We want to build our own surface grinder for toolrooms and small die shops. They're grinding flat steel plates and die blocks on worn manual machines, with someone standing there winding handles all day. I want one that runs the whole job under a PLC: rough, finish, spark out, lift off. The operator should still be able to move the table and cross slide by hand for setting up. Think 300 machines a year, and a build cost of about €14,000.

It has to grind the full 250 x 500 mm face of the standard electromagnetic chuck (85 mm high, held in a 14 mm T-slot), with work up to 200 mm high and 90 kg on it. Customers stock 200 x 20 x 31.75 mm wheels rated for 35 m/s, so it must use those. I'd like at least 20 m/min along the work, adjustable, and automatic downfeed in steps of 0.01 mm. Ground faces should come out parallel within 0.01 mm over the whole chuck. It's wet grinding, about 25 l/min of coolant, and the floor has to stay dry.

It plugs into 400 V three-phase on a 16 A circuit. Keep it under 2 tonnes dry so an ordinary truck can move it, and inside a bay of 3.2 x 3 m with its doors shut, tanks and controls included. Opening any guard, or hitting the emergency stop, must cut power to every drive, but the stop must not let go of the work.

**Design reasoning**

**What the work asks of the machine**

The chuck weighs about 77 kg, so 90 kg of work puts 167 kg on the table. I design for 180 kg, or 1770 N. Grinding forces are small beside that. A 2.2 kW motor at 2850 rpm gives 7.4 N m, which is 74 N at the rim of a 200 mm wheel. What matters is stiffness, smooth reversal and keeping grit out of the slides.

To cover the face, the wheel must reach past both ends and both sides. The table gets 560 mm of travel (280 each way). The cross slide gets 275 mm, from -140 to +135. With a 20 mm wheel, the hard stop on the shorter side just brings the wheel's edge level with the chuck's edge. The limit switch acts 3 mm earlier, where the wheel still covers that edge.

**Move the work across, not the wheel**

The table runs lengthwise on a saddle, the saddle crosses the base, and the wheelhead only goes up and down a fixed column. The alternative is a wheelhead that also crosses. With the column in the same place, its overhang from the slideway would vary from about 295 to 570 mm across the work, and its deflection with it. Here it stays at 435 mm.

The price is a long saddle of 1025 mm. Its two legs pass the column with 42 mm on each side. In return, the base's 706 mm slideways stay covered at both ends of travel.

**Slideways that suit grit and the price**

Recirculating rails would run lighter, but they mean bought rail pairs on three axes. I machine vees and flats into castings that are needed anyway and glue 1.5 mm PTFE liners to the table and saddle. At the end of travel 935 mm of the table's flat liner still lies on the saddle. With the table and enclosure at an estimated 285 kg plus 180 kg, half the weight on 40 x 935 mm averages 0.06 MPa. The load then sits 222 mm off the middle of that length, which raises the pressure at the edge to about 0.16 MPa. A timed lubricator feeds the slides.

**Driving the table: oil**

At 20 m/min a ball screw of 10 mm lead would turn at 2000 rpm and reverse every two seconds or so. It would work, but it adds a second servo axis. A 40 mm cylinder does the job for less.

A single-rod cylinder with a 25 mm rod would have areas of 1257 and 766 mm², so it would run at two speeds. A through rod gives 766 mm² both ways. At 20 bar that is 1530 N. A 14 cm³ pump at 1400 rpm delivers up to 19.6 l/min, which is 25.6 m/min before leakage. A twin valve meters the oil leaving the cylinder and sets the speed. If a reversing dog is missed, a nose on the piston enters the cylinder head and cushions the last 25 mm.

**Cross feed and downfeed**

The cross slide only steps over at each reversal. A 90 W motor, a 15:54 toothed belt and a Tr24x4 screw in a bronze nut give 900 x 15/54 x 4 = 1000 mm/min. The screw locks itself and costs less than a ball screw. It has backlash, so a glass scale reads the saddle directly.

Downfeed sets the size of the work, so the money goes there: a braked servo, a 30:1 worm reducer and a 5 mm ball screw. A step of 0.01 mm is 21.6 degrees of the servo. The head's weight rests on the screw and keeps it loaded on one side.

**Spindle and wheel**

At 2850 rpm a 200 mm wheel runs at 29.8 m/s, so a two-pole motor can drive the spindle straight through a jaw coupling, without a belt. Two pairs of 7207 angular contact bearings sit in a cartridge of 90 mm diameter that draws out forwards. A diamond above the wheel dresses it in place.

**Keeping coolant in**

A fixed enclosure would have to span the table's 1716 mm plus 560 mm of travel. I put a 1524 mm wide sheet enclosure on the table instead, with two sliding doors. Its rear opening is 800 mm wide. At full travel that leaves 120 mm on the near side of the head's centre, and the head's neck needs up to 87 mm.

Coolant drains through four spouts into a gutter on the saddle, then into a tray and the tank. The tray's well is 67 mm deep. At 25 l/min and a discharge coefficient of 0.6 an outlet of 28 mm bore would need 65 mm of head, with only 2 mm to spare. The outlet has a 36 mm bore and needs 24 mm.

At that flow the 8 mm nozzle takes 0.34 bar, and the lift from the tank to the top of the highest work 0.11 bar. The 3.7 m of 16 mm hose take 0.14 bar, the hose tails 0.04 bar, and the 10 to 11 mm bores of valve, pipe and nozzle hose 0.2 bar. That makes 0.83 bar, so with a 0.4 bar pump less would reach the wheel. The two-stage pump gives 25 l/min at 1 bar.

**Controls within reach**

The cabinet hangs on the base's right side, and the console swings on an arm in front. In its working position the console can stand in the table's path. A switch in the arm's pivot therefore blocks powered table and cross motion until the arm is swung clear.

**How the pieces are made**

- Base, saddle, table, column and head are sand castings in GJL-300, mostly with 16 to 20 mm walls. At 300 a year the patterns pay back, and iron damps better than a welded frame. The hollow castings need windows for their cores.
- Guards, enclosure, cabinet and tanks are mostly 2 mm steel, laser cut, bent and welded. That needs no dedicated press tools, apart from a punch for the louvres.
- Shafts, screws and spindle parts are turned, and ground where they run in bearings.
- Motors, pumps, valves, bearings, ball screw, reducer, chuck, scales and switchgear are bought.

**Order of assembly**

1. Set the base on its six pads, then fit the downfeed gear and screw.
2. Build the saddle with its cross drive and cylinder, and lower it on before the column stands between its legs.
3. Bolt on the column with six M16 screws and two dowels. Fit the head, spindle cartridge and motor.
4. Fit the splash walls and tray, then the table, chuck and enclosure.
5. Fit the wheel guard, wheel and dresser, then the cabinet, console and tanks.
6. Wire, fill and bleed, then grind the chuck in place.

**Check against the brief**

- Whole job under the PLC: not shown. The PLC is wired to the drives and the table valve, but its program isn't in the model yet and must be written and tried.
- Table and cross slide by hand: met in the layout, with two push-in handwheels that give 107 and 4 mm a turn. The effort at the rim is to be tested.
- Full 250 x 500 mm face: met, with 560 and 275 mm of travel.
- Work 200 mm high: met. A new wheel clears the chuck by 265 mm at the top stop and 262 mm at the limit switch.
- Work of 90 kg: met, as 180 kg leaves 103 kg beside the chuck. The liner's edge then carries 0.16 MPa, and PTFE slideway liners bear more than 1 MPa.
- 20 m/min, adjustable: missed at the chuck's ends, the rest to be tested. The pump's flow gives 25.6 m/min before leakage, but the end cushions begin only 5 mm beyond the chuck's ends, and 1530 N needs 17 mm to stop 465 kg. The cylinder needs a longer stroke, worked out with the valve's delay, and the handwheel's rack and the enclosure's rear opening must grow with it.
- Wheels rated for 35 m/s: met, at 29.8 m/s.
- Steps of 0.01 mm: met as a command. The movement at the wheel is to be tested.
- Parallel within 0.01 mm: to be tested.
- 25 l/min with a dry floor: met on flow, and the dry floor is to be tested. The pump gives 1 bar where 0.83 bar is needed, and the tray's outlet takes 24 of the well's 67 mm.
- 400 V, 16 A: met, at 4.1 kW and about 7.7 A.
- Under 2 tonnes dry: met, at 1750 kg.
- Bay of 3.2 x 3 m: met, at about 2.77 x 2.45 m with the console at its furthest.
- Guards and stop cut the drives: met for the stop, the doors and the wheel cover. Two contact chains drop the contactors, and the chuck's supply is outside them. Covers that are screwed on have no switches. They need a tool to open, but the brief says any guard, so this stays open until the buyer says whether they count.
- €14,000: not costed. Castings, bought parts and labour must be priced before release. The oil-driven table, lined slideways, plain cross screw and bent sheet work serve it.

Weak spots:

- The guards have switches but no locks, and the spindle has no brake, so the wheel is still turning when a door opens. The doors and wheel cover need locks that hold until it stops.
- The two chains are compared by the PLC, not by a safety relay, and no motor has a second contactor in series. That needs a safety assessment before sale. It also needs a safety relay, and one more contactor ahead of all drives but not the chuck.
- A mains failure releases the chuck while the wheel runs down. A battery supply must keep the chuck on until the wheel stops.
- The handwheels are not interlocked with the console, so the table can be wound into it by hand, or a wheel pushed in under power. Each needs a lock that frees it only with the arm swung clear and the table and cross drives off.
- At the head's bottom stop its underside is only 2 mm above the chuck. A new wheel meets the chuck 30 mm before that stop, so only the control keeps the two apart. A limit switch, set for each wheel, must stop the servo without the PLC.

The model that follows doesn't have these changes yet. It can't be released until they are all in.

design.py (build123d, millimetres) builds the pieces and their assembly, and ends with product, the parts list, where each made piece names the folder of its shop programs. Its other words: bodies: what moves as one, the first standing still; joins: how the copies of a body hold; joints: a tree, each at 0 in the pose drawn; stops: copies that meet at the end of a range; loops: pins that close a linkage; couples: gears, screws, belts and cables; followers: pushed along until they touch; springs: their two ends; cables: drawn only; order: each copy with the way it comes from, and how far; show: about six seconds of the product at work; along: threaded on before the wire is fixed; carries: the load of its use; yearly: how many are made in a year; spec: the ratings, loads, sizes and flows of such a product; drives: what moves each axis; tools: tool points with their payload; unit: two parts of one bought reducer or screw; harnesses: wires and cables with their ends, holds and runs, cut to length; fills: oil, gas, sand, potting or vacuum in a vessel, not drawn. Part 1 of 10:

FILE: design.py
"""Surface grinder 250 x 500 with hydraulic table, power cross feed and PLC downfeed."""

import math
from itertools import accumulate, product as combinations

from build123d import *


ADD, CUT, KEEP = Mode.ADD, Mode.SUBTRACT, Mode.INTERSECT
HERE = Location()
WAYS = {"+x": (1, 0, 0), "-x": (-1, 0, 0), "+y": (0, 1, 0), "-y": (0, -1, 0), "+z": (0, 0, 1), "-z": (0, 0, -1)}
ACROSS = {"+x": "+y", "-x": "-y", "+y": "-x", "-y": "+x", "+z": "+x", "-z": "+x"}
PITCH = {3: 0.5, 4: 0.7, 5: 0.8, 6: 1, 8: 1.25, 10: 1.5, 12: 1.75, 16: 2, 20: 2.5}
CLEARANCE = {3: 3.4, 4: 4.5, 5: 5.5, 6: 6.6, 8: 9, 10: 11, 12: 13.5, 16: 17.5}
COUNTERBORE = {5: 9.5, 6: 11, 8: 15, 10: 18}
CAP_HEAD = {3: 5.5, 5: 8.5, 6: 10, 8: 13, 10: 16, 12: 18, 16: 24}
BUTTON_HEAD = {3: 5.7, 4: 7.6, 5: 9.5, 6: 10.5}
HEX_KEY = {3: 2.5, 4: 3, 5: 4, 6: 5, 8: 6, 10: 8, 12: 10, 16: 14}
PLUG_THREAD, GAUGE_THREAD, PIPE_THREAD, RETURN_THREAD, SUCTION_THREAD = 9.73, 13.16, 16.66, 20.96, 26.44  # G1/8 to G3/4
PIPE_PITCH, RELIEF_THREAD = 1.337, 19.05
SHEET, SIGN_THICK = 2, 1
NIP = 0.5  # the gap under a bearing cap's flange, so that its screws clamp the outer rings
SCREWS = []


def both(size):
    return -size, size


def about(centre, size):
    return centre - size / 2, centre + size / 2


def mid(span):
    return (span[0] + span[-1]) / 2


def inset(span, by):
    return span[0] + by, span[1] - by


def sided(side, span):
    return tuple(sorted(side * end for end in span))


def polar(radius, angle, centre=(0, 0)):
    return centre[0] + radius * math.cos(math.radians(angle)), centre[1] + radius * math.sin(math.radians(angle))


def circle(d, count, start=0):
    return [polar(d / 2, start + 360 * k / count) for k in range(count)]


def row(centre, pitch, count):
    return [centre + pitch * (k - (count - 1) / 2) for k in range(count)]


def grid(*values):
    return list(combinations(*[value if isinstance(value, (list, tuple)) else [value] for value in values]))


def rect(u, v, r=0):
    """An outline is a list of corners (u, v), or (u, v, radius)."""
    return [(u[0], v[0], r), (u[1], v[0], r), (u[1], v[1], r), (u[0], v[1], r)]


def symmetric(half):
    return [*half, *[(-u, *rest) for u, *rest in reversed(half)]]


def moved(points, by):
    return [(u + by[0], v + by[1], *r) for u, v, *r in points]


def beside(line, by):
    """The open line that runs at a distance to the left of another."""
    ways = [Vector(b[0] - a[0], b[1] - a[1]).normalized() for a, b in zip(line, line[1:])]
    shifts = [(a + b) * (by / (1 + a.dot(b))) for a, b in zip([ways[0], *ways], [*ways, ways[-1]])]
    return [(point[0] - shift.Y, point[1] + shift.X) for point, shift in zip(line, shifts)]


def at(x, y, z, way="+z", across=None):
    """A place whose z points along way; on a wall its y points up."""
    return Plane((x, y, z), x_dir=WAYS[across or ACROSS[way]], z_dir=WAYS[way]).location


def facing(way, x, y, z, across=None):
    return [at(*point, way, across) for point in grid(x, y, z)]


def on(places, spots, z=0, way="+z"):
    """Places at spots of one piece or of several."""
    return [place * at(*spot, z, way) for place in (places if isinstance(places, list) else [places]) for spot in spots]


def point(place, x=0, y=0, z=0):
    return [round(value, 2) for value in (place * Pos(x, y, z)).position]


def direction(place, way="+z"):
    return [round(value, 5) for value in (place * Pos(*WAYS[way])).position - place.position]


class Screws:
    """A pattern of like screws. grip: what they pass before their thread; sink: the counterbore; deep: where the tapped hole ends, from the head."""

    def __init__(self, size, places, grip=0, sink=0, deep=None):
        self.kind, thread = size.split()
        self.d, self.length = map(int, thread[1:].split("x"))
        self.name = f"{self.kind} {'bolt' if self.kind == 'Hex' else 'screw'} {thread}"
        self.places, self.grip, self.sink = places, grip, sink
        self.deep = deep or math.ceil(self.length + 3.2 * PITCH[self.d])
        before = sum(len(other.places) for other in SCREWS if other.name == self.name)
        self.names = [f"{self.name}-{before + k + 1}" for k in range(len(places))]
        SCREWS.append(self)

    def clear(self):
        return [(place, d, span) for place in self.places for d, span in ((CLEARANCE[self.d], (-self.grip, 0)), (COUNTERBORE.get(self.d), (0, self.sink))) if span[1] > span[0]]

    def tap(self):
        return [(place, self.d, (-self.deep, -self.grip)) for place in self.places]


# Base
WALL, RIB = 20, 14
BASE_HALF, BASE_BACK, REAR_HALF, REAR_Y = 340, 740, 190, 1035
RECESS_HALF, RECESS_Y = 180, 42
DECK_UNDER, DECK_Z, BASE_TOP, SEAT_Z = 750, 766, 770, 790
CROSS_VEES_X, CROSS_VEE_APEX, CROSS_WAY_Y, WAY_FOOT = (-309, -251, 251, 309), 808, (30, 736), (222, 335)
CROSS_VEE = [(-24, -24), (-3, -3), (3, -3), (24, -24)]
CROSS_Z, CROSS_NUT_Y, LIFT_Y = 832, 330, 796
LOOP_WINDOW = ((70, 205), (110, 600))  # cables and oil line hang through it from the saddle
BASE_RIM = (both(118), (378, 758))
RIM_BACK = REAR_Y + 16
BLANK, BLANK_D, BLANK_BOSS = (284, 670), 120, 18
DOWEL, COLUMN_DOWELS = (8, 60), [(-135, 925), (135, 945)]
NAMEPLATE, NAMEPLATE_SCREWS = (300, 102), grid(both(144.5), both(45.5))
LOUVRE, HATCH = (14, 5), (250, 264)
BLANK_AT, NAMEPLATE_AT, HATCH_AT = at(BLANK[0], -BLANK_BOSS, BLANK[1], "-y"), at(0, RECESS_Y, 336, "-y"), at(-BASE_HALF, 392, 412, "-x")
BASE_PLUG, STRAP_HOLES = (256, 388), [(645, 741), (564, 821)]  # a strap locks the saddle to the base for transport
LIFTING_PINS_AT = [at(BASE_HALF, 62, 652, "+x"), at(-BASE_HALF, 62, 652, "-x"), *facing("+y", both(150), REAR_Y, 675)]
BASE_GLANDS_AT = [at(-BASE_HALF, 196, 520, "-x"), *facing("+x", BASE_HALF, (212, 578), 686)]
OIL_GROMMET_AT = at(-BASE_HALF, 85, 412, "-x")
BLANK_SCREWS = Screws("Button M5x12", on(BLANK_AT, circle(100, 3, 80), 4), 4)
NAMEPLATE_FIXING = Screws("Button M3x6", on(NAMEPLATE_AT, NAMEPLATE_SCREWS, SIGN_THICK), SIGN_THICK)
HATCH_SCREWS = Screws("Button M6x12", on(HATCH_AT, grid(both(112), both(119)), SHEET), SHEET, deep=30)

# Six levelling screws on pads, two of them under the column; each can lift 30
LEVELLERS, REAR_LEVELLERS = grid(both(305), (95, 680)), grid(both(120), 1000)
LUG_Z, POCKET_TOP, PAD_SEAT = (28, 50), 165, 12
LEVELLING_SCREWS = Screws("Hex M20x80", on(HERE, LEVELLERS + REAR_LEVELLERS, PAD_SEAT + 80), PAD_SEAT + 80 - LUG_Z[1], deep=70)

# Covers, side box, lubricator and switches on the base
COVER_BACK, HOOD_AT, HOOD = 1085, at(40, 1141, 550, "+y"), (120, 110)
SIDE_BOX_AT, SIDE_BOX = at(-REAR_HALF, 900, 412, "-x"), (290, 296, 172)
TRANSFORMER_AT, LUBRICATOR_AT = SIDE_BOX_AT * Pos(0, 0, 3), at(-BASE_HALF, 155, 283, "-x")
OIL_OUTLET_AT = LUBRICATOR_AT * at(70, 0, 150, "+y")
LIMITS_AT = facing("+x", BASE_HALF, (358, 451), 720)
READER_AT = at(-BASE_HALF, 650, 730, "-x")
CLIPS_AT = [at(BASE_HALF, y, z, "+x", "-y") for y, z in ((208, 658), (445, 656), (716, 674))]
BUMPERS_AT = [at(-BASE_HALF, 75, 742, "-x", "+y"), *facing("-x", -WAY_FOOT[1], (-85, 240), 815)]
JUNCTION_AT = at(-150, 400, DECK_UNDER, "-z")
BASE_COVER_SCREWS = Screws("Button M5x12", [place for way, x in (("+x", 120), ("-x", -120)) for place in facing(way, x, REAR_Y + 8, (410, 726))], SHEET, deep=24)
CHASSIS_SCREWS = Screws("Cap M8x16", on(SIDE_BOX_AT, grid(both(105), (-100, 120)), 3), 3, deep=26)
TRANSFORMER_SCREWS = Screws("Cap M8x20", on(SIDE_BOX_AT, grid(both(70), both(72)), 7), 7, deep=30)
SIDE_BOX_SCREWS = Screws("Button M5x12", on(SIDE_BOX_AT, grid(both(95), -124), SIDE_BOX[2]), SHEET)
LUBRICATOR_SCREWS = Screws("Cap M6x16", on(LUBRICATOR_AT, grid(both(90), 40), 3), 3, deep=26)
LIMIT_SCREWS = Screws("Cap M5x35", on(LIMITS_AT, [(-24, -19), (24, 24)], 26), 26)
READER_SCREWS = Screws("Cap M6x16", on(READER_AT, grid(both(22), -8), 4), 4, deep=26)
CLIP_SCREWS = Screws("Button M4x8", on(CLIPS_AT, [(0, 14)], 2), 2)
BUMPER_SCREWS = Screws("Cap M6x25", on(BUMPERS_AT[0], grid(0, both(9)), 13), 13)
JUNCTION_SCREWS = Screws("Cap M5x25", on(JUNCTION_AT, grid(both(24), 0), 16), 16, deep=34)

# Downfeed. Worm box 040: spigot 60 and four M6 on 75 in its side face, 36.5 from its middle
REDUCER_AT, REDUCER_FACE, REDUCER_SPIGOT = at(0, LIFT_Y, 562), 36.5, 60
SHELF_Z = REDUCER_AT.position.Z - REDUCER_FACE
SERVO_AT, LIFT_AT, CARRIER_AT, CARRIER_LENGTH = at(40, LIFT_Y + 72, 562, "-y"), at(0, LIFT_Y, SEAT_Z), at(0, LIFT_Y, 1310), 225
BALL_NUT_AT = CARRIER_AT * Pos(0, 0, -CARRIER_LENGTH)
REDUCER_SCREWS = Screws("Cap M6x25", on(REDUCER_AT, circle(75, 4, 45), -REDUCER_FACE - 16, "-z"), 16)
SERVO_SCREWS = Screws("Cap M6x20", on(SERVO_AT, circle(90, 4, 45), -10, "-z"), 10, deep=20)
SUPPORT_SCREWS = Screws("Cap M6x25", on(LIFT_AT, circle(70, 4, 45), 12), 12)  # FK20
BALL_NUT_SCREWS = Screws("Cap M6x20", on(BALL_NUT_AT, [polar(25.5, angle) for angle in (-45, 0, 45, 135, 180, 225)], -10, "-z"), 10)  # ball nut 25
CARRIER_SCREWS = Screws("Cap M8x25", on(CARRIER_AT, grid(both(33), both(-19)), -12, "-z"), 12)
COLUMN_SCREWS = Screws("Cap M16x70", facing("-z", both(135), (800, 890, 980), DECK_UNDER), SEAT_Z - DECK_UNDER)

# Saddle
SADDLE_HALF, SADDLE_Y, SADDLE_Z, SADDLE_WALL, SADDLE_BACK = WAY_FOOT[1], (-110, 915), (788, 942), 16, 575
SADDLE_UNDER, FOOT_TOP, BEAM_UNDER = SADDLE_Z[1] - SADDLE_WALL, 835, 914
TABLE_Y, TABLE_WAY, TABLE_VEE_APEX = 355, 100, 936
BEAM_HALF, BEAM_Y, BEAM_TOP, CHANNEL_Z = 525, about(TABLE_Y, 280), 960, 932
LINER = 1.5
LINED = LINER * math.sqrt(2)
SADDLE_LINER, VEE_LINER, FLAT_LINER = (20, 1000), (26, 1380), (40, 1380)
OIL_HOLE, OIL_GROOVE = 3, (3, 0.6)
CROSS_GROOVE = symmetric([(4, 1), (4, -4), (28, -28)])
TABLE_GROOVE = symmetric([(4, -2), (4, 4), (32, 32)])
SADDLE_SIGN, SADDLE_SIGN_SCREWS, SADDLE_SIGN_AT = (144, 80), grid(both(66.5), both(34.5)), at(252, SADDLE_Y[0], 895, "-y")
SADDLE_LINERS_AT = [Pos(x + side * 10.5, mid(SADDLE_Y), CROSS_VEE_APEX - 10.5) * Rot(0, side * 45, 0) for x in CROSS_VEES_X for side in both(1)]
SADDLE_SIGN_FIXING = Screws("Button M3x6", on(SADDLE_SIGN_AT, SADDLE_SIGN_SCREWS, SIGN_THICK), SIGN_THICK)

# Cross feed: screw Tr24x4, belt 435-5M on 15 and 54 teeth at 127.45 centres
CROSS_FACE_Y, CROSS_D, CROSS_LEAD, CROSS_THREAD, CROSS_BEARING, LOCKNUT_WIDTH = -112, 24, 4, (262, 622), (20, 47, 14), 9
NUT_THREAD, NUT_BOSS, NUT_NIPPLE_X = (-10, 40), 76, -27
BELT_Y, BELT_CENTRES, MOTOR_RISE, BELT_TEETH = -31, 127.45, 18, (54, 15)
PULLEY_D = [5 * teeth / math.pi - 1.14 for teeth in BELT_TEETH]
MOTOR_X = math.sqrt(BELT_CENTRES ** 2 - MOTOR_RISE ** 2)
CROSS_AT, CROSS_NUT_AT, NUT_BRACKET_AT = at(0, CROSS_FACE_Y, CROSS_Z, "+y"), at(0, CROSS_NUT_Y - 20, CROSS_Z, "+y"), at(0, CROSS_NUT_Y, BASE_TOP)
CROSS_MOTOR_AT = at(MOTOR_X, -8, CROSS_Z + MOTOR_RISE, "-y")
SCREW_PULLEY_AT, MOTOR_PULLEY_AT = at(0, BELT_Y, CROSS_Z, "+y"), at(MOTOR_X, BELT_Y, CROSS_Z + MOTOR_RISE, "-y")
CROSS_LOCKNUT_AT = CROSS_AT * Pos(0, 0, -LOCKNUT_WIDTH)
TICK_CUTTER, DIAL_D, DIAL_Z, INDEX_LINE = 1, 100, (-40, -12.5), [(0, -13), (0, 1)]
DIAL_TICKS = [((*polar(DIAL_D / 2 + 0.2, 90 + 3.6 * k), 0), DIAL_Z[1] - (3 if k % 5 else 5)) for k in range(100)]  # 0.04 a line
HOUSING_SCREWS = Screws("Cap M6x25", on(CROSS_AT, circle(82, 4, 45), -3, "-z"), 13, 9)
CROSS_NUT_SCREWS = Screws("Cap M6x20", on(CROSS_NUT_AT, circle(52, 4, 45), -10, "-z"), 10)
NUT_BRACKET_SCREWS = Screws("Cap M10x40", on(NUT_BRACKET_AT, grid(both(32), both(30)), DECK_UNDER - BASE_TOP, "-z"), BASE_TOP - DECK_UNDER)
NUT_OIL_PLUG = Screws("Set M5x5", [NUT_BRACKET_AT * at(-NUT_BOSS / 2, 0, CROSS_Z - BASE_TOP, "-x")], deep=8)
BRACKET_SCREWS = Screws("Cap M8x16", facing("-z", about(MOTOR_X, 60), 24, 916), 6, deep=21)
CROSS_MOTOR_SCREWS = Screws("Cap M6x16", on(CROSS_MOTOR_AT, circle(104, 4, 45), -10, "-z"), 10)
MOTOR_PULLEY_SCREW = Screws("Set M5x5", [MOTOR_PULLEY_AT * at(0, -10, 16, "-y")], -3, deep=7)
SCREW_PULLEY_SCREW = Screws("Set M6x10", [SCREW_PULLEY_AT * at(0, -22.5, 17, "-y")], deep=12)
CROSS_LOCK_SCREW = Screws("Set M4x4", [CROSS_LOCKNUT_AT * at(0, 14, LOCKNUT_WIDTH / 2, "+y")], -2, deep=4)
DIAL_SCREW = Screws("Set M6x10", [CROSS_AT * at(0, -19, -21, "-y")], -4, deep=12)

# Neither handwheel turns under power; each is pushed in against a spring to take hold. The cross wheel idles on two ball bearings, whose inner rings
# alone carry the spring's force, until a slot in its hub takes the screw's cross pin. The table's wheel slides its pinion into the rack
WHEEL_D, HANDLE_RADIUS, HUB_LENGTH, CLUTCH_TRAVEL, PINION_TRAVEL = 200, 86, 36, 12.5, 16
IDLER_BEARING, IDLERS_Z, WASHER_Z, HUB_SHOULDER, DRIVE_FLAT = (17, 30, 7), (21, 28), (35, 37, 40), 14, (6, (-51.5, -30))
PINION, PINION_BOX_X = (-366, 951), (-395, -300)
MODULE, PINION_TEETH, BACKLASH, PINION_FACE = 2, 17, 0.15, (20, 36)
PINION_SHAFT_AT, PINION_AT = at(PINION[0], -100, PINION[1], "+y"), at(PINION[0], 198, PINION[1], "-y")
CROSS_WHEEL_AT, TABLE_WHEEL_AT = at(0, -153, CROSS_Z, "-y"), at(PINION[0], -116, PINION[1], "-y")
RELEASE_SPRING_Z, PINION_SPRING_Z, PINION_WASHER = (-5.5, IDLERS_Z[0]), (-PINION_TRAVEL, HUB_SHOULDER), (10.5, 25, 4)
CROSS_WHEEL_SCREW = Screws("Cap M8x20", on(CROSS_WHEEL_AT, [(0, 0)], WASHER_Z[2]), WASHER_Z[2] - WASHER_Z[0])

# Table speed: both cylinder lines pass a twin pressure-compensated valve, which meters the oil that leaves the cylinder
THROTTLE_AT, LINE_Z, PORTS_X = at(-171, 74, 922), 872, row(-146, 40, 4)  # a spanner passes between the nuts
PORT_Y, THROTTLE_PORTS = THROTTLE_AT.position.Y + 40, [x - THROTTLE_AT.position.X for x in PORTS_X]
SPEED_KNOB_AT, SPEED_PLATE_AT = THROTTLE_AT * Pos(0, 0, 40) * Rot(0, 0, -51), THROTTLE_AT * Pos(0, 0, 20)
THROTTLE_SCREWS = Screws("Cap M6x80", on(THROTTLE_AT, grid(both(40), (-30, 10)), -69, "-z"), 69)
SPEED_PLATE_SCREWS = Screws("Button M3x6", on(SPEED_PLATE_AT, grid((-58, 105), (-80, -18)), SIGN_THICK), SIGN_THICK)
SPEED_KNOB_SCREW = Screws("Set M6x10", [SPEED_KNOB_AT * at(-16, 0, 10, "-x")], -14, deep=12)

# Table cylinder 40/25. A nose on each side of the piston enters a bore in the head, and cushions the last 25 of the stroke
BORE_D, ROD_D, TUBE_HALF, GLAND_LENGTH, ROD_HALF, CYLINDER_Z, TABLE_STROKE = 40, 25, 320, 70, 800, 975, 280
SPIGOT, CUSHION, CUSHION_GAP, PORT_OFFSET = 8, (32, 25), 0.08, 42
PISTON_HALF = TUBE_HALF - SPIGOT - TABLE_STROKE
GUIDE_GROOVE, SEAL_GROOVE = (37, 46.7), (51, 57)
LINE_D, LINE_BORE, LINE_BEND, PIPE_SEAT = 12, 9, 24, 12
CYLINDER_AT = at(0, TABLE_Y, CYLINDER_Z, "+x")
HEADS_AT = [Pos(0, TABLE_Y, CYLINDER_Z) * Rot(0, 0, angle) * Pos(TUBE_HALF, 0, 0) for angle in (0, 180)]
ROD_BRACKETS_AT = on(HEADS_AT, [(ROD_HALF - TUBE_HALF, 0)])
LINES_Y = about(TABLE_Y, 2 * PORT_OFFSET)
BULKHEADS_AT = facing("-x", SADDLE_WALL - SADDLE_HALF, LINES_Y, LINE_Z)
ELBOWS_AT = [at(x, y, LINE_Z) for x, y in zip(PORTS_X[2:], LINES_Y)]
FRONT_FEED, REAR_FEED = [[(SADDLE_WALL - SADDLE_HALF + PIPE_SEAT, y, LINE_Z), (x, y, LINE_Z), (x, PORT_Y + PIPE_SEAT, LINE_Z)] for x, y in zip(PORTS_X, LINES_Y)]
LEFT_PIPE, RIGHT_PIPE = [[(side * (TUBE_HALF - PIPE_SEAT), y, CYLINDER_Z), (x, y, CYLINDER_Z), (x, y, LINE_Z + 2 * PIPE_SEAT)] for side, x, y in zip(both(1), PORTS_X[2:], LINES_Y)]
LINK_PIPES = [y - PORT_Y - 3 * PIPE_SEAT for y in LINES_Y]
HEAD_SCREWS = Screws("Cap M10x80", on(HEADS_AT, grid(52, both(40)), 19), 62, 11, deep=81)
ROD_BRACKET_SCREWS = Screws("Cap M8x70", on(ROD_BRACKETS_AT, grid(11, both(32)), -20, "-z"), 55)

# Stops, scale, sensors and way oil on the saddle. The cams press the limit switches 3 before the bumpers meet
STOP_ROD_D, STOP_ROD_AT = 16, at(364, 112, 785, "+y")
HOLDERS_AT, CROSS_DOGS_AT = facing("+x", SADDLE_HALF, (137, 703), 785), facing("+y", 364, (254, 560), 785)
CAMS_AT = facing("+x", SADDLE_HALF, (217, 597), 806)
CROSS_SCALE_AT = at(-SADDLE_HALF, 650, 815, "-x")
DOG_COVER_X, DOG_COVER_Y, DOG_Z, SENSORS, SENSOR_HOLE = (-740, 520), 135, 1012, grid((-100, -25), 984), (-62, 94)
DISTRIBUTOR_AT = at(136, 384.5, 906, "-z", "-x")
TABLE_NIPPLES_AT = on(HERE, [(100, 240), (130, 270), (100, 455)], BEAM_UNDER, "-z")
WAY_ELBOWS_AT = [at(x, y, FOOT_TOP, "+z", "+x" if x < 0 else "-x") for x, y in zip(CROSS_VEES_X, (472, 450, 450, 472))]
SADDLE_PADS = [(about(-171, 96), about(74, 90), 922), (about(MOTOR_X, 110), (-18, 46), 922), (about(136, 100), about(384.5, 30), 906)]
SADDLE_BUMPER_SCREWS = Screws("Cap M6x25", on(BUMPERS_AT[1:], grid(0, both(9)), 13), 13)
CROSS_SCALE_SCREWS = Screws("Cap M5x35", on(CROSS_SCALE_AT, grid(both(200), 0), 20), 20)
CAM_SCREWS = Screws("Cap M8x16", on(CAMS_AT, [(0, 3)], 4), 4, 12)
HOLDER_SCREWS = Screws("Cap M6x45", on(HOLDERS_AT, grid(both(12), 20), 35), 35, 7, deep=48)
STOP_ROD_SCREWS = Screws("Set M5x5", on(HOLDERS_AT, [(0, 0)], 42), deep=8)
DISTRIBUTOR_SCREWS = Screws("Cap M5x25", on(DISTRIBUTOR_AT, grid(both(24), 0), 16), 16)
DOG_COVER_SCREWS = Screws("Button M6x12", facing("+z", (-280, 20, 160, 315), 121, SADDLE_Z[1] + SHEET), SHEET, deep=19)

BELT_GUARD_SCREWS = Screws("Button M5x12", facing("-z", (-185, -95, 95, 185), -90, SADDLE_Z[0]), SHEET)

# Table and chuck
TABLE_AT = at(0, TABLE_Y, 0)
TABLE_HALF, TABLE_SIDE, TABLE_TOP, TABLE_FACE, LAND_HALF = 480, 180, 1085, (510, 250), 305
WING_HALF, WING_Z, RIM_Z, TROUGH_Z, TUNNEL_Z, TABLE_WAY_HALF = 858, (966, 1036), 1070, 1046, 1010, 700
TABLE_VEE = [(-30, 30), (-5, 5), (5, 5), (30, 30)]
T_SLOT = symmetric([(7, 0), (7, -14.5), (12, -14.5), (12, -24)])  # T-slot 14
DOG_SLOT = [(v, u) for u, v in symmetric([(4, -1), (4, 5), (7.5, 5), (7.5, 12)])]
RACK_BACK, RACK_WIDTH, RACK_GAPS, RACK_X = -159, 16, 95, about(PINION[0], 600)
RACK_AT = at(PINION[0], TABLE_Y + RACK_BACK, PINION[1] + MODULE * PINION_TEETH / 2)
# Four spouts drain sumps in the trough; the pump's 25 l/min stand 16 under the rim
DRAINS_X, DRAIN_Z, DRAIN_D, SUMP, SUMP_Z = row(0, 250, 4), 1045, 32, (60, 26), 1027
TABLE_SPOUTS_AT = facing("+y", DRAINS_X, TABLE_Y + TABLE_SIDE - 16, DRAIN_Z)
TABLE_DOGS_AT = facing("-y", (-335, 160), TABLE_Y - TABLE_SIDE, DOG_Z)
VEE_LINERS_AT = [Pos(0, TABLE_Y - TABLE_WAY + side * 15, TABLE_VEE_APEX + 15) * Rot(side * 45, 0, 90) * Pos(0, 0, -LINER) for side in both(1)]
CHUCK, CHUCK_AT, POLE_PITCH, POLE_PLATE = (500, 250, 85), TABLE_AT * Pos(0, 0, TABLE_TOP), 14, 22
CHUCK_SOCKET_AT = CHUCK_AT * at(CHUCK[0] / 2, 92, 45, "+x")
CLAMPS_AT = [CHUCK_AT * Rot(0, 0, angle) * Pos(CHUCK[0] / 2 + 16, 0, 0) for angle in (0, 180)]
RACK_SCREWS = Screws("Cap M6x20", on(RACK_AT, grid((-280, -95, 95, 280), -9), 16, "-y"), 9, 7)
TABLE_DOG_SCREWS = Screws("Cap M6x20", on(TABLE_DOGS_AT, [(0, 0)], 9), 9, 7)
CLAMP_SCREWS = Screws("Cap M12x50", on(CLAMPS_AT, [(0, 0)], 28), 28)

# Column
COLUMN_HALF, COLUMN_FRONT, COLUMN_TOP, COLUMN_WALL, COLUMN_EDGE = 180, 760, 1840, 20, 6
COLUMN_WAY_Y, WAY_SLOT, WAY_HALF, WAY_TOP, LANDING_Z = (790, 825), (-88, 94), 140, 1745, 1056
WAY_BACK = COLUMN_WAY_Y[1] - 0.04
STRIP_Y, STRIP_INNER, HEADER_Z = 740, 122, 1772
LOW_PLATE_Z, SHUTTER_HEIGHT, SHUTTERS_Y = (800, 1140), 134, (745, 751)
COLUMN_RIM, MOTOR_OPENING = (both(153), (856, 1648)), (both(135), (1075, 1634))
MOTOR_COVER_AT, HOSE_RING_AT, LAMP_AT = at(0, 1172, 0, "+y"), at(-COLUMN_HALF, 820, 1757, "-x"), at(COLUMN_HALF, 850, 1412)
LAMP_ARM_AT, LAMP_HEAD_AT = LAMP_AT * Pos(58, 0, 0), LAMP_AT * Pos(170, 0, 330) * Rot(0, -28, 0)
HEIGHT_MARK, HEIGHT_MARK_SCREWS, HEIGHT_MARK_AT = (30, 42), grid(0, both(16.5)), at(141, STRIP_Y, 1537, "-y")
HEIGHT_POINTER, HEIGHT_POINTER_SCREWS, HEIGHT_POINTER_AT, HEIGHT_LINE = (18, 30), grid(0, both(10.5)), at(111, STRIP_Y, 1511, "-y"), (14, 0.15)
LIFT_SCALE_AT = at(146, WAY_BACK + 20, 1297.5, "+y", "+z")
HEAD_LIMITS_AT = facing("+y", -146, WAY_BACK, (1073, 1702))  # the keeper's ends reach them 3 before the head's stops
STRIP_SCREWS = Screws("Cap M6x25", facing("-y", both(168), STRIP_Y + 8, row(1265, 270, 4)), 12, 8)
HEADER_SCREWS = Screws("Cap M6x25", facing("-y", both(168), STRIP_Y + 8, 1788), 12, 8)
MARK_FIXING = Screws("Button M3x6", on(HEIGHT_MARK_AT, HEIGHT_MARK_SCREWS, SIGN_THICK), SIGN_THICK)
POINTER_FIXING = Screws("Button M3x6", on(HEIGHT_POINTER_AT, HEIGHT_POINTER_SCREWS, SIGN_THICK), SIGN_THICK)
MOTOR_COVER_SCREWS = Screws("Button M5x12", [place for way, x in (("+x", 155), ("-x", -155)) for place in facing(way, x, REAR_Y + 8, row(1251, 340, 3))], SHEET)
HOSE_RING_SCREW = Screws("Button M6x12", on(HOSE_RING_AT, [(0, 0)], 3), 3)
LAMP_SCREWS = Screws("Cap M6x16", [LAMP_AT * place for place in facing("+x", 6, both(24), (-36, -12))], 6)
LIFT_SCALE_SCREWS = Screws("Cap M5x50", on(LIFT_SCALE_AT, grid(both(200), 0), 20), 40, deep=76)
HEAD_LIMIT_SCREWS = Screws("Cap M5x25", on(HEAD_LIMITS_AT, grid(0, both(7)), 12), 12, deep=48)

# Head
SPINDLE_Z, SLIDE_HALF, SLIDE_FRONT, TONGUE_HALF, HEAD_TOP = 1480, 170, 763, 87.96, 100
NOSE_Y, SLEEVE_D, SLEEVE_END, COUPLING_ROOM = 407, 90, 715, rect(both(51), (-58, 78), 20)
HEAD_AT, GIB_AT = at(0, 0, SPINDLE_Z), at(WAY_SLOT[1], mid(COLUMN_WAY_Y), SPINDLE_Z)
KEEPERS_AT = [at(side * 72, COLUMN_WAY_Y[1], SPINDLE_Z, "+y", across) for side, across in ((-1, "-x"), (1, "+x"))]
GIB_TRAVEL = 20  # it takes up 0.2 of play
GIB_Z = (-SLIDE_HALF - 4, SLIDE_HALF + GIB_TRAVEL)
GIB_SCREW_LENGTH = GIB_TRAVEL + 14
GIB_SCREWS_AT = [HEAD_AT * at(77.5, mid(COLUMN_WAY_Y), GIB_Z[1]), HEAD_AT * at(81, mid(COLUMN_WAY_Y), GIB_Z[0], "-z")]
WIPERS_AT = [HEAD_AT * Rot(0, angle, 0) * Pos(x, COLUMN_WAY_Y[0], SLIDE_HALF) for angle in (0, 180) for x in both(117)]
BUFFER_AT = HEAD_AT * Pos(0, mid(COLUMN_WAY_Y), SLIDE_HALF)
HEAD_GROOVES = [[(side * x, z) for x, z in ((117, 150), (104, 75), (130, 0), (104, -75), (117, -150))] for side in both(1)]
KEEPER_GROOVE = [(36, y, 0) for y in both(150)]
HEAD_NIPPLES_AT = [at(0, COLUMN_WAY_Y[1], 1330, "+y"), *facing("+y", both(46), COLUMN_WAY_Y[1], 1630), *on(KEEPERS_AT, [(36, 0)], 20)]
NIPPLES_AT = [NUT_BRACKET_AT * at(NUT_NIPPLE_X, 0, 0, "-z"), *TABLE_NIPPLES_AT, *HEAD_NIPPLES_AT]
LIFT_READER_AT, HEAD_DISTRIBUTOR_AT = at(112, 845, 1390, "+y", "+z"), at(-112, 845, 1570, "+y", "-z")
UPPER_SHIELD_Z, LOWER_SHIELD_Z = (150, 280), (-420, -118)
WIPER_SCREWS = Screws("Button M4x8", on(WIPERS_AT, grid(both(12), -9), 3), 3)
KEEPER_SCREWS = Screws("Cap M10x40", on(KEEPERS_AT, grid(0, row(0, 78, 4)), 20), 20)
KEEPER_UNIT_SCREWS = Screws("Cap M5x25", on([LIFT_READER_AT, HEAD_DISTRIBUTOR_AT], grid(both(24), 0), 16), 16)
HEAD_OIL_PLUGS = Screws("Set M8x8", [at(WAY_HALF, 778, 1630, "+x"), at(-WAY_HALF, 778, 1630, "-x")])
UPPER_SHIELD_SCREWS = Screws("Button M5x12", facing("-y", both(80), SLIDE_FRONT - SHEET, 1641), SHEET)
LOWER_SHIELD_SCREWS = Screws("Button M5x12", facing("-y", both(100), SLIDE_FRONT - SHEET, 1350), SHEET)

# Spindle cartridge, and the wheel on its hub (wheel arbor 31.75)
SPINDLE_AT, SPINDLE_MOTOR_AT, MOTOR_GLAND = at(0, TABLE_Y, SPINDLE_Z, "+y"), at(0, 860, SPINDLE_Z, "-y"), (105, 45, -115)
SPINDLE_BEARING, BEARINGS_Z, NOSE_TAPER, SLEEVE_HOLES = (35, 72, 17), (47, 64, 343, 360), (-18, 22), circle(108, 4, 45)
WHEEL_BORE, WHEEL_WIDTH, FLANGE_D, FLANGE_FACE = 31.75, 20, 80, -24
BALANCE_CIRCLE, BALANCE_GROOVE, BALANCE_FLANK, WEIGHT_GATE = 60, (12, 5), 82, 30
BALANCE_LEAN = 1 / math.tan(math.radians(BALANCE_FLANK))
SPINDLE_LOCKNUT_AT = SPINDLE_AT * Pos(0, 0, BEARINGS_Z[3] + SPINDLE_BEARING[2])
SPINDLE_HUBS_AT = [SPINDLE_AT * Pos(0, 0, 407), SPINDLE_MOTOR_AT * Pos(0, 0, 20)]
WEIGHTS_AT = on(SPINDLE_AT, [polar(BALANCE_CIRCLE / 2, angle) for angle in (210, 90, -30)], FLANGE_FACE + BALANCE_GROOVE[1], "-z")
SLEEVE_SCREWS = Screws("Cap M8x20", on(SPINDLE_AT, SLEEVE_HOLES, 45.5, "-z"), 6.5, 8.5)
NOSE_CAP_SCREWS = Screws("Cap M5x12", on(SPINDLE_AT, circle(86, 4), 33.5, "-z"), 3.5 + NIP, 5.5)
SPINDLE_LOCK_SCREW = Screws("Set M4x8", [SPINDLE_LOCKNUT_AT * at(0, 25.5, LOCKNUT_WIDTH / 2, "+y")], deep=8)
SPINDLE_HUB_SCREWS = Screws("Set M6x10", on(SPINDLE_HUBS_AT, [(0, -22)], 13, "-y"))
SPINDLE_MOTOR_SCREWS = Screws("Cap M8x25", on(SPINDLE_MOTOR_AT, circle(115, 4, 45), 14), 14, 21)  # IEC 90 B14
MOTOR_SUPPORT_SCREWS = Screws("Cap M10x40", on(SPINDLE_MOTOR_AT, grid(both(42), both(118)), 14, "-z"), 21, 14)
WEIGHT_SCREWS = Screws("Set M4x8", on(WEIGHTS_AT, [(0, 0)], 8))

# Wheel guard, extraction duct and coolant nozzle
GUARD_HALF, GUARD_Y, GUARD_Z, GUARD_CORNER, GUARD_PLATE = 113, (308, 380), (-50, 106), 32, 3
COVER_FACE = GUARD_Y[0] - GUARD_PLATE - 0.1
DUCT, DUCT_Y = [(-196, 98), (-196, -10), (-178, -50), (-GUARD_HALF, -50), (-GUARD_HALF, 15), (-146, 15), (-146, 98)], (337, 378)
COVER_KNOB_AT, GUARD_SWITCH_AT, GUARD_SWITCH_LENGTH = at(-98, COVER_FACE, 1540, "-y"), at(92, 318, 1556, "+y"), 82
GUARD_SWITCH_SEAT = [y - GUARD_SWITCH_AT.position.Y for y in (GUARD_Y[1], GUARD_Y[1] + GUARD_PLATE)]
# The cover's thumb screw M8 goes into a lug; unscrewed, it hangs in the cover's tapped hole by its thin neck
KNOB_THREAD, KNOB_TURNS, LUG_THREAD = (-14, -23), 9, (-14, -25.1)
HINGE_D, HINGE_PIN, HINGE_MIDDLE = 12, (6, 50), (14, 36)
GUARD_HINGES_AT = facing("+z", 120, COVER_FACE + GUARD_PLATE / 2, (1433, 1503), "-x")
WHEEL_SIGN, WHEEL_SIGN_SCREWS, WHEEL_SIGN_AT = (100, 100), grid(both(45.5), both(45.5)), at(0, COVER_FACE, 1511, "-y")
PIPE_D, PIPE_Z, PIPE_AT = 17.2, (-85, 120), at(132, TABLE_Y, SPINDLE_Z)
# The segmented hose is bent in under the guard; with the pipe raised by NOZZLE_SET, its jet meets the wheel's lowest point
GRINDING_D, NOZZLE_SET, JET_SLOPE, JET_LENGTH, NOZZLE_BEND, NOZZLE_TIP, NOZZLE_BEADS = 200, 120, 15, 86, 30, 22, 8
JET_AIM = (-PIPE_AT.position.X, -GRINDING_D / 2 - NOZZLE_SET - PIPE_Z[0])
JET_AT = Pos(JET_AIM[0], 0, JET_AIM[1]) * Rot(0, 90 - JET_SLOPE, 0) * Pos(0, 0, JET_LENGTH)
NOZZLE_AT = PIPE_AT * Pos(0, 0, PIPE_Z[0])
NOZZLE_LINE = [(0, 0, -14), (0, 0, JET_AIM[1] - JET_AIM[0] * math.tan(math.radians(JET_SLOPE))), tuple((JET_AT * Pos(0, 0, NOZZLE_TIP)).position)]
GUARD_SCREWS = Screws("Button M6x12", on(SPINDLE_AT, SLEEVE_HOLES, 25, "-z"), GUARD_PLATE)  # their tips end over the sleeve's counterbores
WHEEL_SIGN_FIXING = Screws("Button M3x6", on(WHEEL_SIGN_AT, WHEEL_SIGN_SCREWS, SIGN_THICK), SIGN_THICK)

# Dresser over the wheel
DRESSER_AT, DRESSER_BODY_X, DRESSER_BODY_Y, DRESSER_Z, BARREL_TOP = at(0, 378, SPINDLE_Z), (-32, 38), (411, 521), (131, 161), 248
DRESSER_LEVER_AT = at(DRESSER_BODY_X[1], 497, 1596, "+x") * Rot(0, 0, math.degrees(math.atan2(9, 30)))
LEVER_STEM_AT, OIL_CUP = DRESSER_LEVER_AT * at(0, 76, 6, "+y"), (10, 466)
QUILL_SPRING_Z, QUILL_KEY_Z, FEED_COLLAR = (200, 226), 168, (22, 3)  # the spring keeps the thread on one flank and the collar on the barrel, with 40 N or more
KNOB_TICKS = [((*polar(19.2, 18 * k), 0), BARREL_TOP + (3 if k % 5 else 5)) for k in range(20)]
DRESSER_SCREWS = Screws("Cap M6x80", on(HEAD_AT, grid((-24, 27), inset(DRESSER_BODY_Y, 9)), 167), 67, 6)
DRESSER_DOGS = Screws("Dog M5x8", [DRESSER_AT * at(0, 13.3, 241, "+y"), DRESSER_AT * at(0, 16.5, QUILL_KEY_Z, "+y")], -4, deep=8)
DIAMOND_SCREW = Screws("Set M4x4", [DRESSER_AT * at(9, 0, 133, "+x")], -1, deep=6)
BARREL_SCREW = Screws("Set M6x10", [DRESSER_AT * at(0, -27, mid(DRESSER_Z), "-y")], deep=12)

# Hydraulic unit. Its lid carries pump, manifold and a return filter whose cap unscrews from above
PACK_AT, PACK_HALF, PACK_Z, PACK_PLATE, LID_TOP = at(-400, 1545, 0), (290, 200), (60, 448), 3, 456
PACK_LID_AT, PUMP_AT, MANIFOLD_AT, FILLER_AT, FILTER_AT = [at(x, y, LID_TOP) for x, y in ((-400, 1545), (-540, 1585), (-300, 1595.4), (-204, 1450), (-412, 1700))]
PACK_END = (rect(both(PACK_HALF[0] - PACK_PLATE), inset(PACK_Z, PACK_PLATE), PACK_PLATE), PACK_PLATE)
PACK_BAFFLE = (symmetric([(PACK_HALF[0] - 60, PACK_Z[0] + PACK_PLATE), (PACK_HALF[0] - PACK_PLATE, PACK_Z[0] + 60), (PACK_HALF[0] - PACK_PLATE, 300)]), PACK_PLATE)
PUMP_MOTOR_AT, OIL_PUMP_AT = PUMP_AT * at(0, 0, 14, "-z"), PUMP_AT * at(0, 0, -74, "+z", "-x")
PUMP_HUBS_AT = [PUMP_MOTOR_AT * Pos(0, 0, 15), OIL_PUMP_AT * Pos(0, 0, 7)]
EYES_AT = on(PACK_LID_AT, [(236, -158), (-236, 158)])
MANIFOLD, DRILLING, GALLERY_Z, RETURN_Y = (120, 100, 80), 8, (34, 58), 33.5
NG6_SCREWS, NG6_PIN = [(-20.25, 15.5), (20.25, 16.25), (20.25, -16.25), (-20.25, -15.5)], (12.75, -16.25)  # NG6 subplate
NG6_PORTS = {"P": (1.25, -10.4), "T": (1.25, 10.4), "A": (-7.55, 0), "B": (9.95, 0)}
GALLERY_X = NG6_PORTS["P"][0]
PRESSURE_FITTINGS_AT = [OIL_PUMP_AT * at(-42, 0, -70, "-x"), MANIFOLD_AT * at(*NG6_PORTS["P"], 0, "-z")]
RETURN_FITTINGS_AT = [MANIFOLD_AT * at(60, RETURN_Y, GALLERY_Z[0], "+x"), FILTER_AT * at(38, 0, GALLERY_Z[0], "+x")]
ADAPTORS_AT = on(MANIFOLD_AT, grid(both(38), -50), GALLERY_Z[1], "-y")
HOSE_ENDS_AT = [*on(BULKHEADS_AT, [(0, 0)], 28), *on(ADAPTORS_AT, [(0, 0)], 10)]
MANIFOLD_PLUGS_AT = [MANIFOLD_AT * place for place in (at(-60, 0, GALLERY_Z[1], "-x"), at(60, 0, GALLERY_Z[1], "+x"), at(GALLERY_X, 50, GALLERY_Z[1], "+y"), at(GALLERY_X, RETURN_Y, 0, "-z"))]
PRESSURE_ENDS, RETURN_ENDS = [[tuple(point(place, z=PIPE_SEAT)) for place in places] for places in (PRESSURE_FITTINGS_AT, RETURN_FITTINGS_AT)]
PRESSURE_PIPE = [PRESSURE_ENDS[0], (*PRESSURE_ENDS[1][:2], PRESSURE_ENDS[0][2]), PRESSURE_ENDS[1]]
RETURN_D, RETURN_PIPE = 15, [RETURN_ENDS[0], *[(-165, *end[1:]) for end in RETURN_ENDS], RETURN_ENDS[1]]
PACK_SOCKETS_AT = [PACK_AT * at(150, 150, PACK_Z[0], "-z"), PACK_AT * at(-PACK_HALF[0], 0, 370, "-x")]
LID_SCREWS = Screws("Cap M6x20", on(PACK_LID_AT, grid(both(272), row(0, 110, 4))), 11)
BELL_SCREWS = Screws("Cap M8x20", on(PUMP_AT, circle(222, 4, 45), 14), 14)
PUMP_MOTOR_SCREWS = Screws("Cap M10x25", on(PUMP_AT, circle(165, 4, 45), 26), 12)  # IEC 80 B5
OIL_PUMP_SCREWS = Screws("Cap M10x25", on(OIL_PUMP_AT, circle(106.4, 2), -13, "-z"), 13, deep=25)  # SAE A
PUMP_HUB_SCREWS = Screws("Set M6x10", [PUMP_HUBS_AT[0] * at(0, -19.5, 11, "-y"), PUMP_HUBS_AT[1] * at(0, -17.94, 13, "-y")])
MANIFOLD_SCREWS = Screws("Cap M8x20", on(MANIFOLD_AT, grid(both(48), both(38)), -6, "-z"), 6)
VALVE_SCREWS = Screws("Cap M5x50", on(MANIFOLD_AT, NG6_SCREWS, MANIFOLD[2] + 42), 42)
FILLER_SCREWS = Screws("Button M5x12", on(FILLER_AT, circle(73, 6, 45), 5), 5)
FILTER_SCREWS = Screws("Cap M6x16", on(FILTER_AT, circle(90, 2, 135), 10), 10)

# Enclosure and its sliding doors
FLOOR_Z, FLOOR_OPENING = RIM_Z + 2, (2 * TABLE_HALF - 60, 2 * TABLE_SIDE - 38)  # a gasket lies between rim and floor
ENCLOSURE_Y, ENCLOSURE_HALF, ENCLOSURE_TOP, FLOOR_TOP, SKIRT = (113, 593), 762, 1403, FLOOR_Z + SHEET, (641, 1062)
END_LEAN, END_HEIGHT, END_BEVEL = 9, 312, 24
ENCLOSURE_ENDS_AT = [Pos(0, mid(ENCLOSURE_Y), FLOOR_TOP) * Rot(0, 0, angle) * Pos(ENCLOSURE_HALF, 0, 0) * Rot(0, -END_LEAN, 0) for angle in (0, 180)]
DOOR_OPENING = [(312, ENCLOSURE_TOP), (312, 1365), (340, 1337), (340, 1150), (315, 1125)]
HEAD_OPENING = [(400, ENCLOSURE_TOP), (400, 1145, 20)]
DOOR_WIDTH, DOOR_TRAVEL, DOOR_Z, DOOR_PLAY, TRACK_THICK = 350, 250, (1112, 1398), 0.3, 9

WINDOW, WINDOW_CENTRE, WINDOW_CORNER, LATCH_REACH, LATCH_SWING = (243, 170), (182.5, 1240), 22, 45, 100
TRACK_AT = at(0, ENCLOSURE_Y[0] + SHEET, 0, "-y")
DOORS_AT = TRACK_AT * Pos(0, 0, -DOOR_PLAY)
DOOR_HANDLES_AT, INTERLOCKS_AT, LATCH_AT = on(DOORS_AT, grid(both(30), 1222)), on(DOORS_AT, grid(both(10), 1375), -SHEET), DOORS_AT * Pos(-33, 1340, 0)
LATCH_STUDS_AT = on(LATCH_AT, grid((0, LATCH_REACH), 0))
ENCLOSURE_SCREWS = Screws("Cap M6x16", on(TABLE_AT, grid(row(0, 125, 8), both(TABLE_SIDE - 8)) + grid(both(TABLE_HALF - 12), both(60)), FLOOR_TOP), FLOOR_TOP - RIM_Z)
DOOR_STOP_SCREW = Screws("Button M4x8", on(TRACK_AT, [(0, DOOR_Z[0] + 5)], -TRACK_THICK, "-z"), deep=TRACK_THICK)
DOOR_HANDLE_SCREWS = Screws("Button M6x12", on(DOOR_HANDLES_AT, grid(0, both(60)), -SHEET, "-z"), SHEET)
INTERLOCK_SCREWS = Screws("Button M5x12", on(INTERLOCKS_AT, grid(0, both(15)), SHEET), SHEET, deep=14)
LATCH_STOP_SCREW = Screws("Cap M5x12", [LATCH_AT * Rot(0, 0, LATCH_SWING) * Pos(16, 16.25, 0)], SHEET)

# Energy chain, and the tower that leads its cables over the splash wall
CHAIN_PITCH, CHAIN_HALF, CHAIN_TURNS, CHAIN_AT = 45, 18, [0] * 5 + [90 / 7] + [180 / 7] * 6 + [90 / 7] + [0] * 4, at(615, 717, 1176)
LINKS_AT = list(accumulate(CHAIN_TURNS, lambda place, turn: place * Pos(CHAIN_PITCH, 0, 0) * Rot(0, -turn, 0), initial=CHAIN_AT))
TOWER_X, TOWER_Y, TOWER_TOP = (606, 676), (566, 746), 1495
TOWER_FOOT_Y, TOWER_FOOT_Z = (676, TOWER_Y[1]), about(LINKS_AT[-1].position.Z + CHAIN_HALF + 3, 6)
CHAIN_SCREWS = Screws("Button M4x8", on([LINKS_AT[0], LINKS_AT[-1]], grid(CHAIN_PITCH / 2, both(13)), 3 - CHAIN_HALF), 3)
TOWER_SCREWS = Screws("Button M4x8", facing("-y", inset(TOWER_X, 8), TOWER_Y[0] - SHEET, (1416, 1483)), SHEET)

# Gutter, splash walls and tray ride on the saddle
GUTTER_HALF, GUTTER_LINE = 915, [(545, 982), (545, SADDLE_Z[1]), (603, SADDLE_Z[1]), (603, 1040)]
APRON_Y, WALL_Y, WALL_TOP, WALL_INNER = 599, 621, 1414, 243
POSTS_AT, STAYS_AT = facing("+z", both(260), APRON_Y + SHEET, 1265), facing("+z", both(300), WALL_Y + SHEET, SADDLE_Z[1])
TRAY_Y, TRAY_Z, HANGER_X = (572, 883), 832, -SADDLE_HALF - 4
WELL_Z = 765  # the well gives the drain the head for 25 l/min
TRAY_LINE = [(-1060, 844), (-940, TRAY_Z), (-760, TRAY_Z), (-670, WELL_Z), (-595, WELL_Z), (-530, 836), (HANGER_X, 850)]
POT_D, POT_WALL, POT_DEPTH, POT_AT = 76.1, 2.9, 118, at(-880, 770, TRAY_Z)
POT_FLOOR = (POT_D, SHEET)
SPOUT_D, SPOUT_WALL, SPOUT_BEND, SPOUT_AT = 40, 2, 80, Pos(-630, 650, 700) * Rot(0, -114, 0)
SPOUT_LINE = [(*point(SPOUT_AT)[:2], WELL_Z), tuple(point(SPOUT_AT)), tuple(point(SPOUT_AT, z=110))]
GUTTER_SCREWS = Screws("Button M6x12", facing("+z", (-300, -120, 120, 300), 560, SADDLE_Z[1] + SHEET), SHEET)
STAY_SCREWS = Screws("Cap M8x20", on(STAYS_AT, grid(both(14), 46), 6), 6)
APRON_SCREWS = Screws("Button M5x12", [post * at(0, -SHEET, z, "-y") for post in POSTS_AT for z in row(0, 135, 3)], SHEET)
TRAY_SCREWS = Screws("Cap M8x16", facing("-x", HANGER_X, row(740, 120, 3), 872), 4)

# Coolant tank
TANK_AT, TANK_HALF, TANK_Z, DECK_Y, LID_HOLE = at(-1296, 760, 0), (174, 250), (52, 352), 88, (0, -160)
TANK_LID_AT = TANK_AT * Pos(0, 0, TANK_Z[1] + SHEET)
TANK_END = (rect(both(TANK_HALF[0] + 1), (0, TANK_Z[1])), SHEET)
TANK_BAFFLE = (rect(both(TANK_HALF[0] - SHEET), (TANK_Z[0] + SHEET, 240), SHEET), SHEET)
LID_HANDLE = ([(-50, 0, 0), (-50, 0, 40), (50, 0, 40), (50, 0, 0)], 8, 14)
COOLANT_PUMP_AT, COOLANT_DRAIN_AT, LID_HINGES_AT = TANK_LID_AT * Pos(0, 172, 0), TANK_AT * at(-130, 205, TANK_Z[0], "-z"), [TANK_LID_AT * at(x, DECK_Y, 7, "+z", "-y") for x in both(120)]
PUMP_OUTLET_AT, COUPLING_AT, HOSE_TAIL = COOLANT_PUMP_AT * at(70, 0, 24, "+x"), at(60, REAR_Y, 235, "+y"), 16
COUPLING_TAILS_AT = [COUPLING_AT * at(side * 12, 0, 50, way) for side, way in ((1, "+x"), (-1, "-x"))]
HINGE_HOLES = grid(both(12.5), both(12.5))
LID_HINGE_SCREWS = Screws("Button M4x8", on(LID_HINGES_AT, HINGE_HOLES, -3), 4)
COOLANT_PUMP_SCREWS = Screws("Cap M5x25", on(COOLANT_PUMP_AT, circle(128, 4, 45), 8), 10)
COUPLING_SCREWS = Screws("Button M6x12", on(COUPLING_AT, grid(0, both(22)), 4), 4)

# Cabinet. Its pieces are drawn as seen from the door: x runs to the rear, y up
CABINET_AT, CABINET_Y, CABINET_Z, CABINET_DEPTH, DOOR_FACE = at(BASE_HALF, 0, 0, "+x"), (5, 1030), (130, 580), 243, 265
CABINET_OPENING, LIP_RADIUS, LIP_HEIGHT, GASKET = ((20, 1015), (143, 565)), 12, 15, (14, 7.5)
LIP_LINE = [(518, CABINET_OPENING[1][0]), *[corner[:2] for corner in rect(*CABINET_OPENING)[1:]], (CABINET_OPENING[0][0], CABINET_OPENING[1][0]), (517, CABINET_OPENING[1][0])][::-1]
PLATE_BOSS, PLATE_THICK, PLATE_BOSSES, RAIL_HEIGHT, DUCT_SIZE, DUCT_SLOT = (6, 20, 14), 3, grid((40, 1000), (165, 549)), 7.5, (25, 60), 20
PLATE_AT, CABINET_DOOR_AT = CABINET_AT * Pos(0, 0, SHEET + PLATE_BOSS[2] + PLATE_THICK), CABINET_AT * Pos(0, 0, DOOR_FACE)
LOCK_AT, MAIN_SWITCH_AT, LOCK_CAM = CABINET_DOOR_AT * Pos(90, 350, 0), CABINET_DOOR_AT * Pos(370, 468, 0), 78
LOCK_CAM_AT = LOCK_AT * at(0, 0, CABINET_DEPTH - DOOR_FACE - SHEET - 3.1, "+z", "-y")
ISOLATOR_COUPLING, DRIVE_BLADE = (24, 206, 226), (16, 5, 9)  # as the door shuts, a blade behind the handle enters the slot of the shaft's coupling
RAMP_FOOT, RAMP_ANGLE, RAMP_AT = (-8, 0.3), 20, Pos(0, 8 - LOCK_CAM, 0) * Rot(0, 0, 62)
CABINET_HINGES_AT = facing("+y", BASE_HALF + CABINET_DEPTH + 1, CABINET_Y[1] + 7, (218, 492), "+x")
CABINET_GLANDS_AT = [*facing("-z", 470, [460, *row(697.5, 40.5, 7)], CABINET_Z[0]), at(500, 84, CABINET_Z[0], "-z")]
LINE_FILTER_AT = at(470, 215, CABINET_Z[0] + SHEET)
UPPER_RAIL, LOWER_RAIL, TERMINAL_RAIL, DUCTS_Z, TERMINAL_PITCH, TERMINAL_WAYS = 468, 320, 190, (243, 390, 545), 5.2, 60
RAIL_LENGTHS, DUCT_LENGTHS = (626, 344), (796, 327)
LONG_RAILS_AT, SHORT_RAIL_AT = on(PLATE_AT, grid(486, (UPPER_RAIL, LOWER_RAIL))), PLATE_AT * Pos(525, TERMINAL_RAIL, 0)
LONG_DUCTS_AT, SHORT_DUCTS_AT = on(PLATE_AT, grid(568, DUCTS_Z)), [PLATE_AT * at(y, mid(DUCTS_Z), 0, "+z", "+y") for y in (156, 980)]
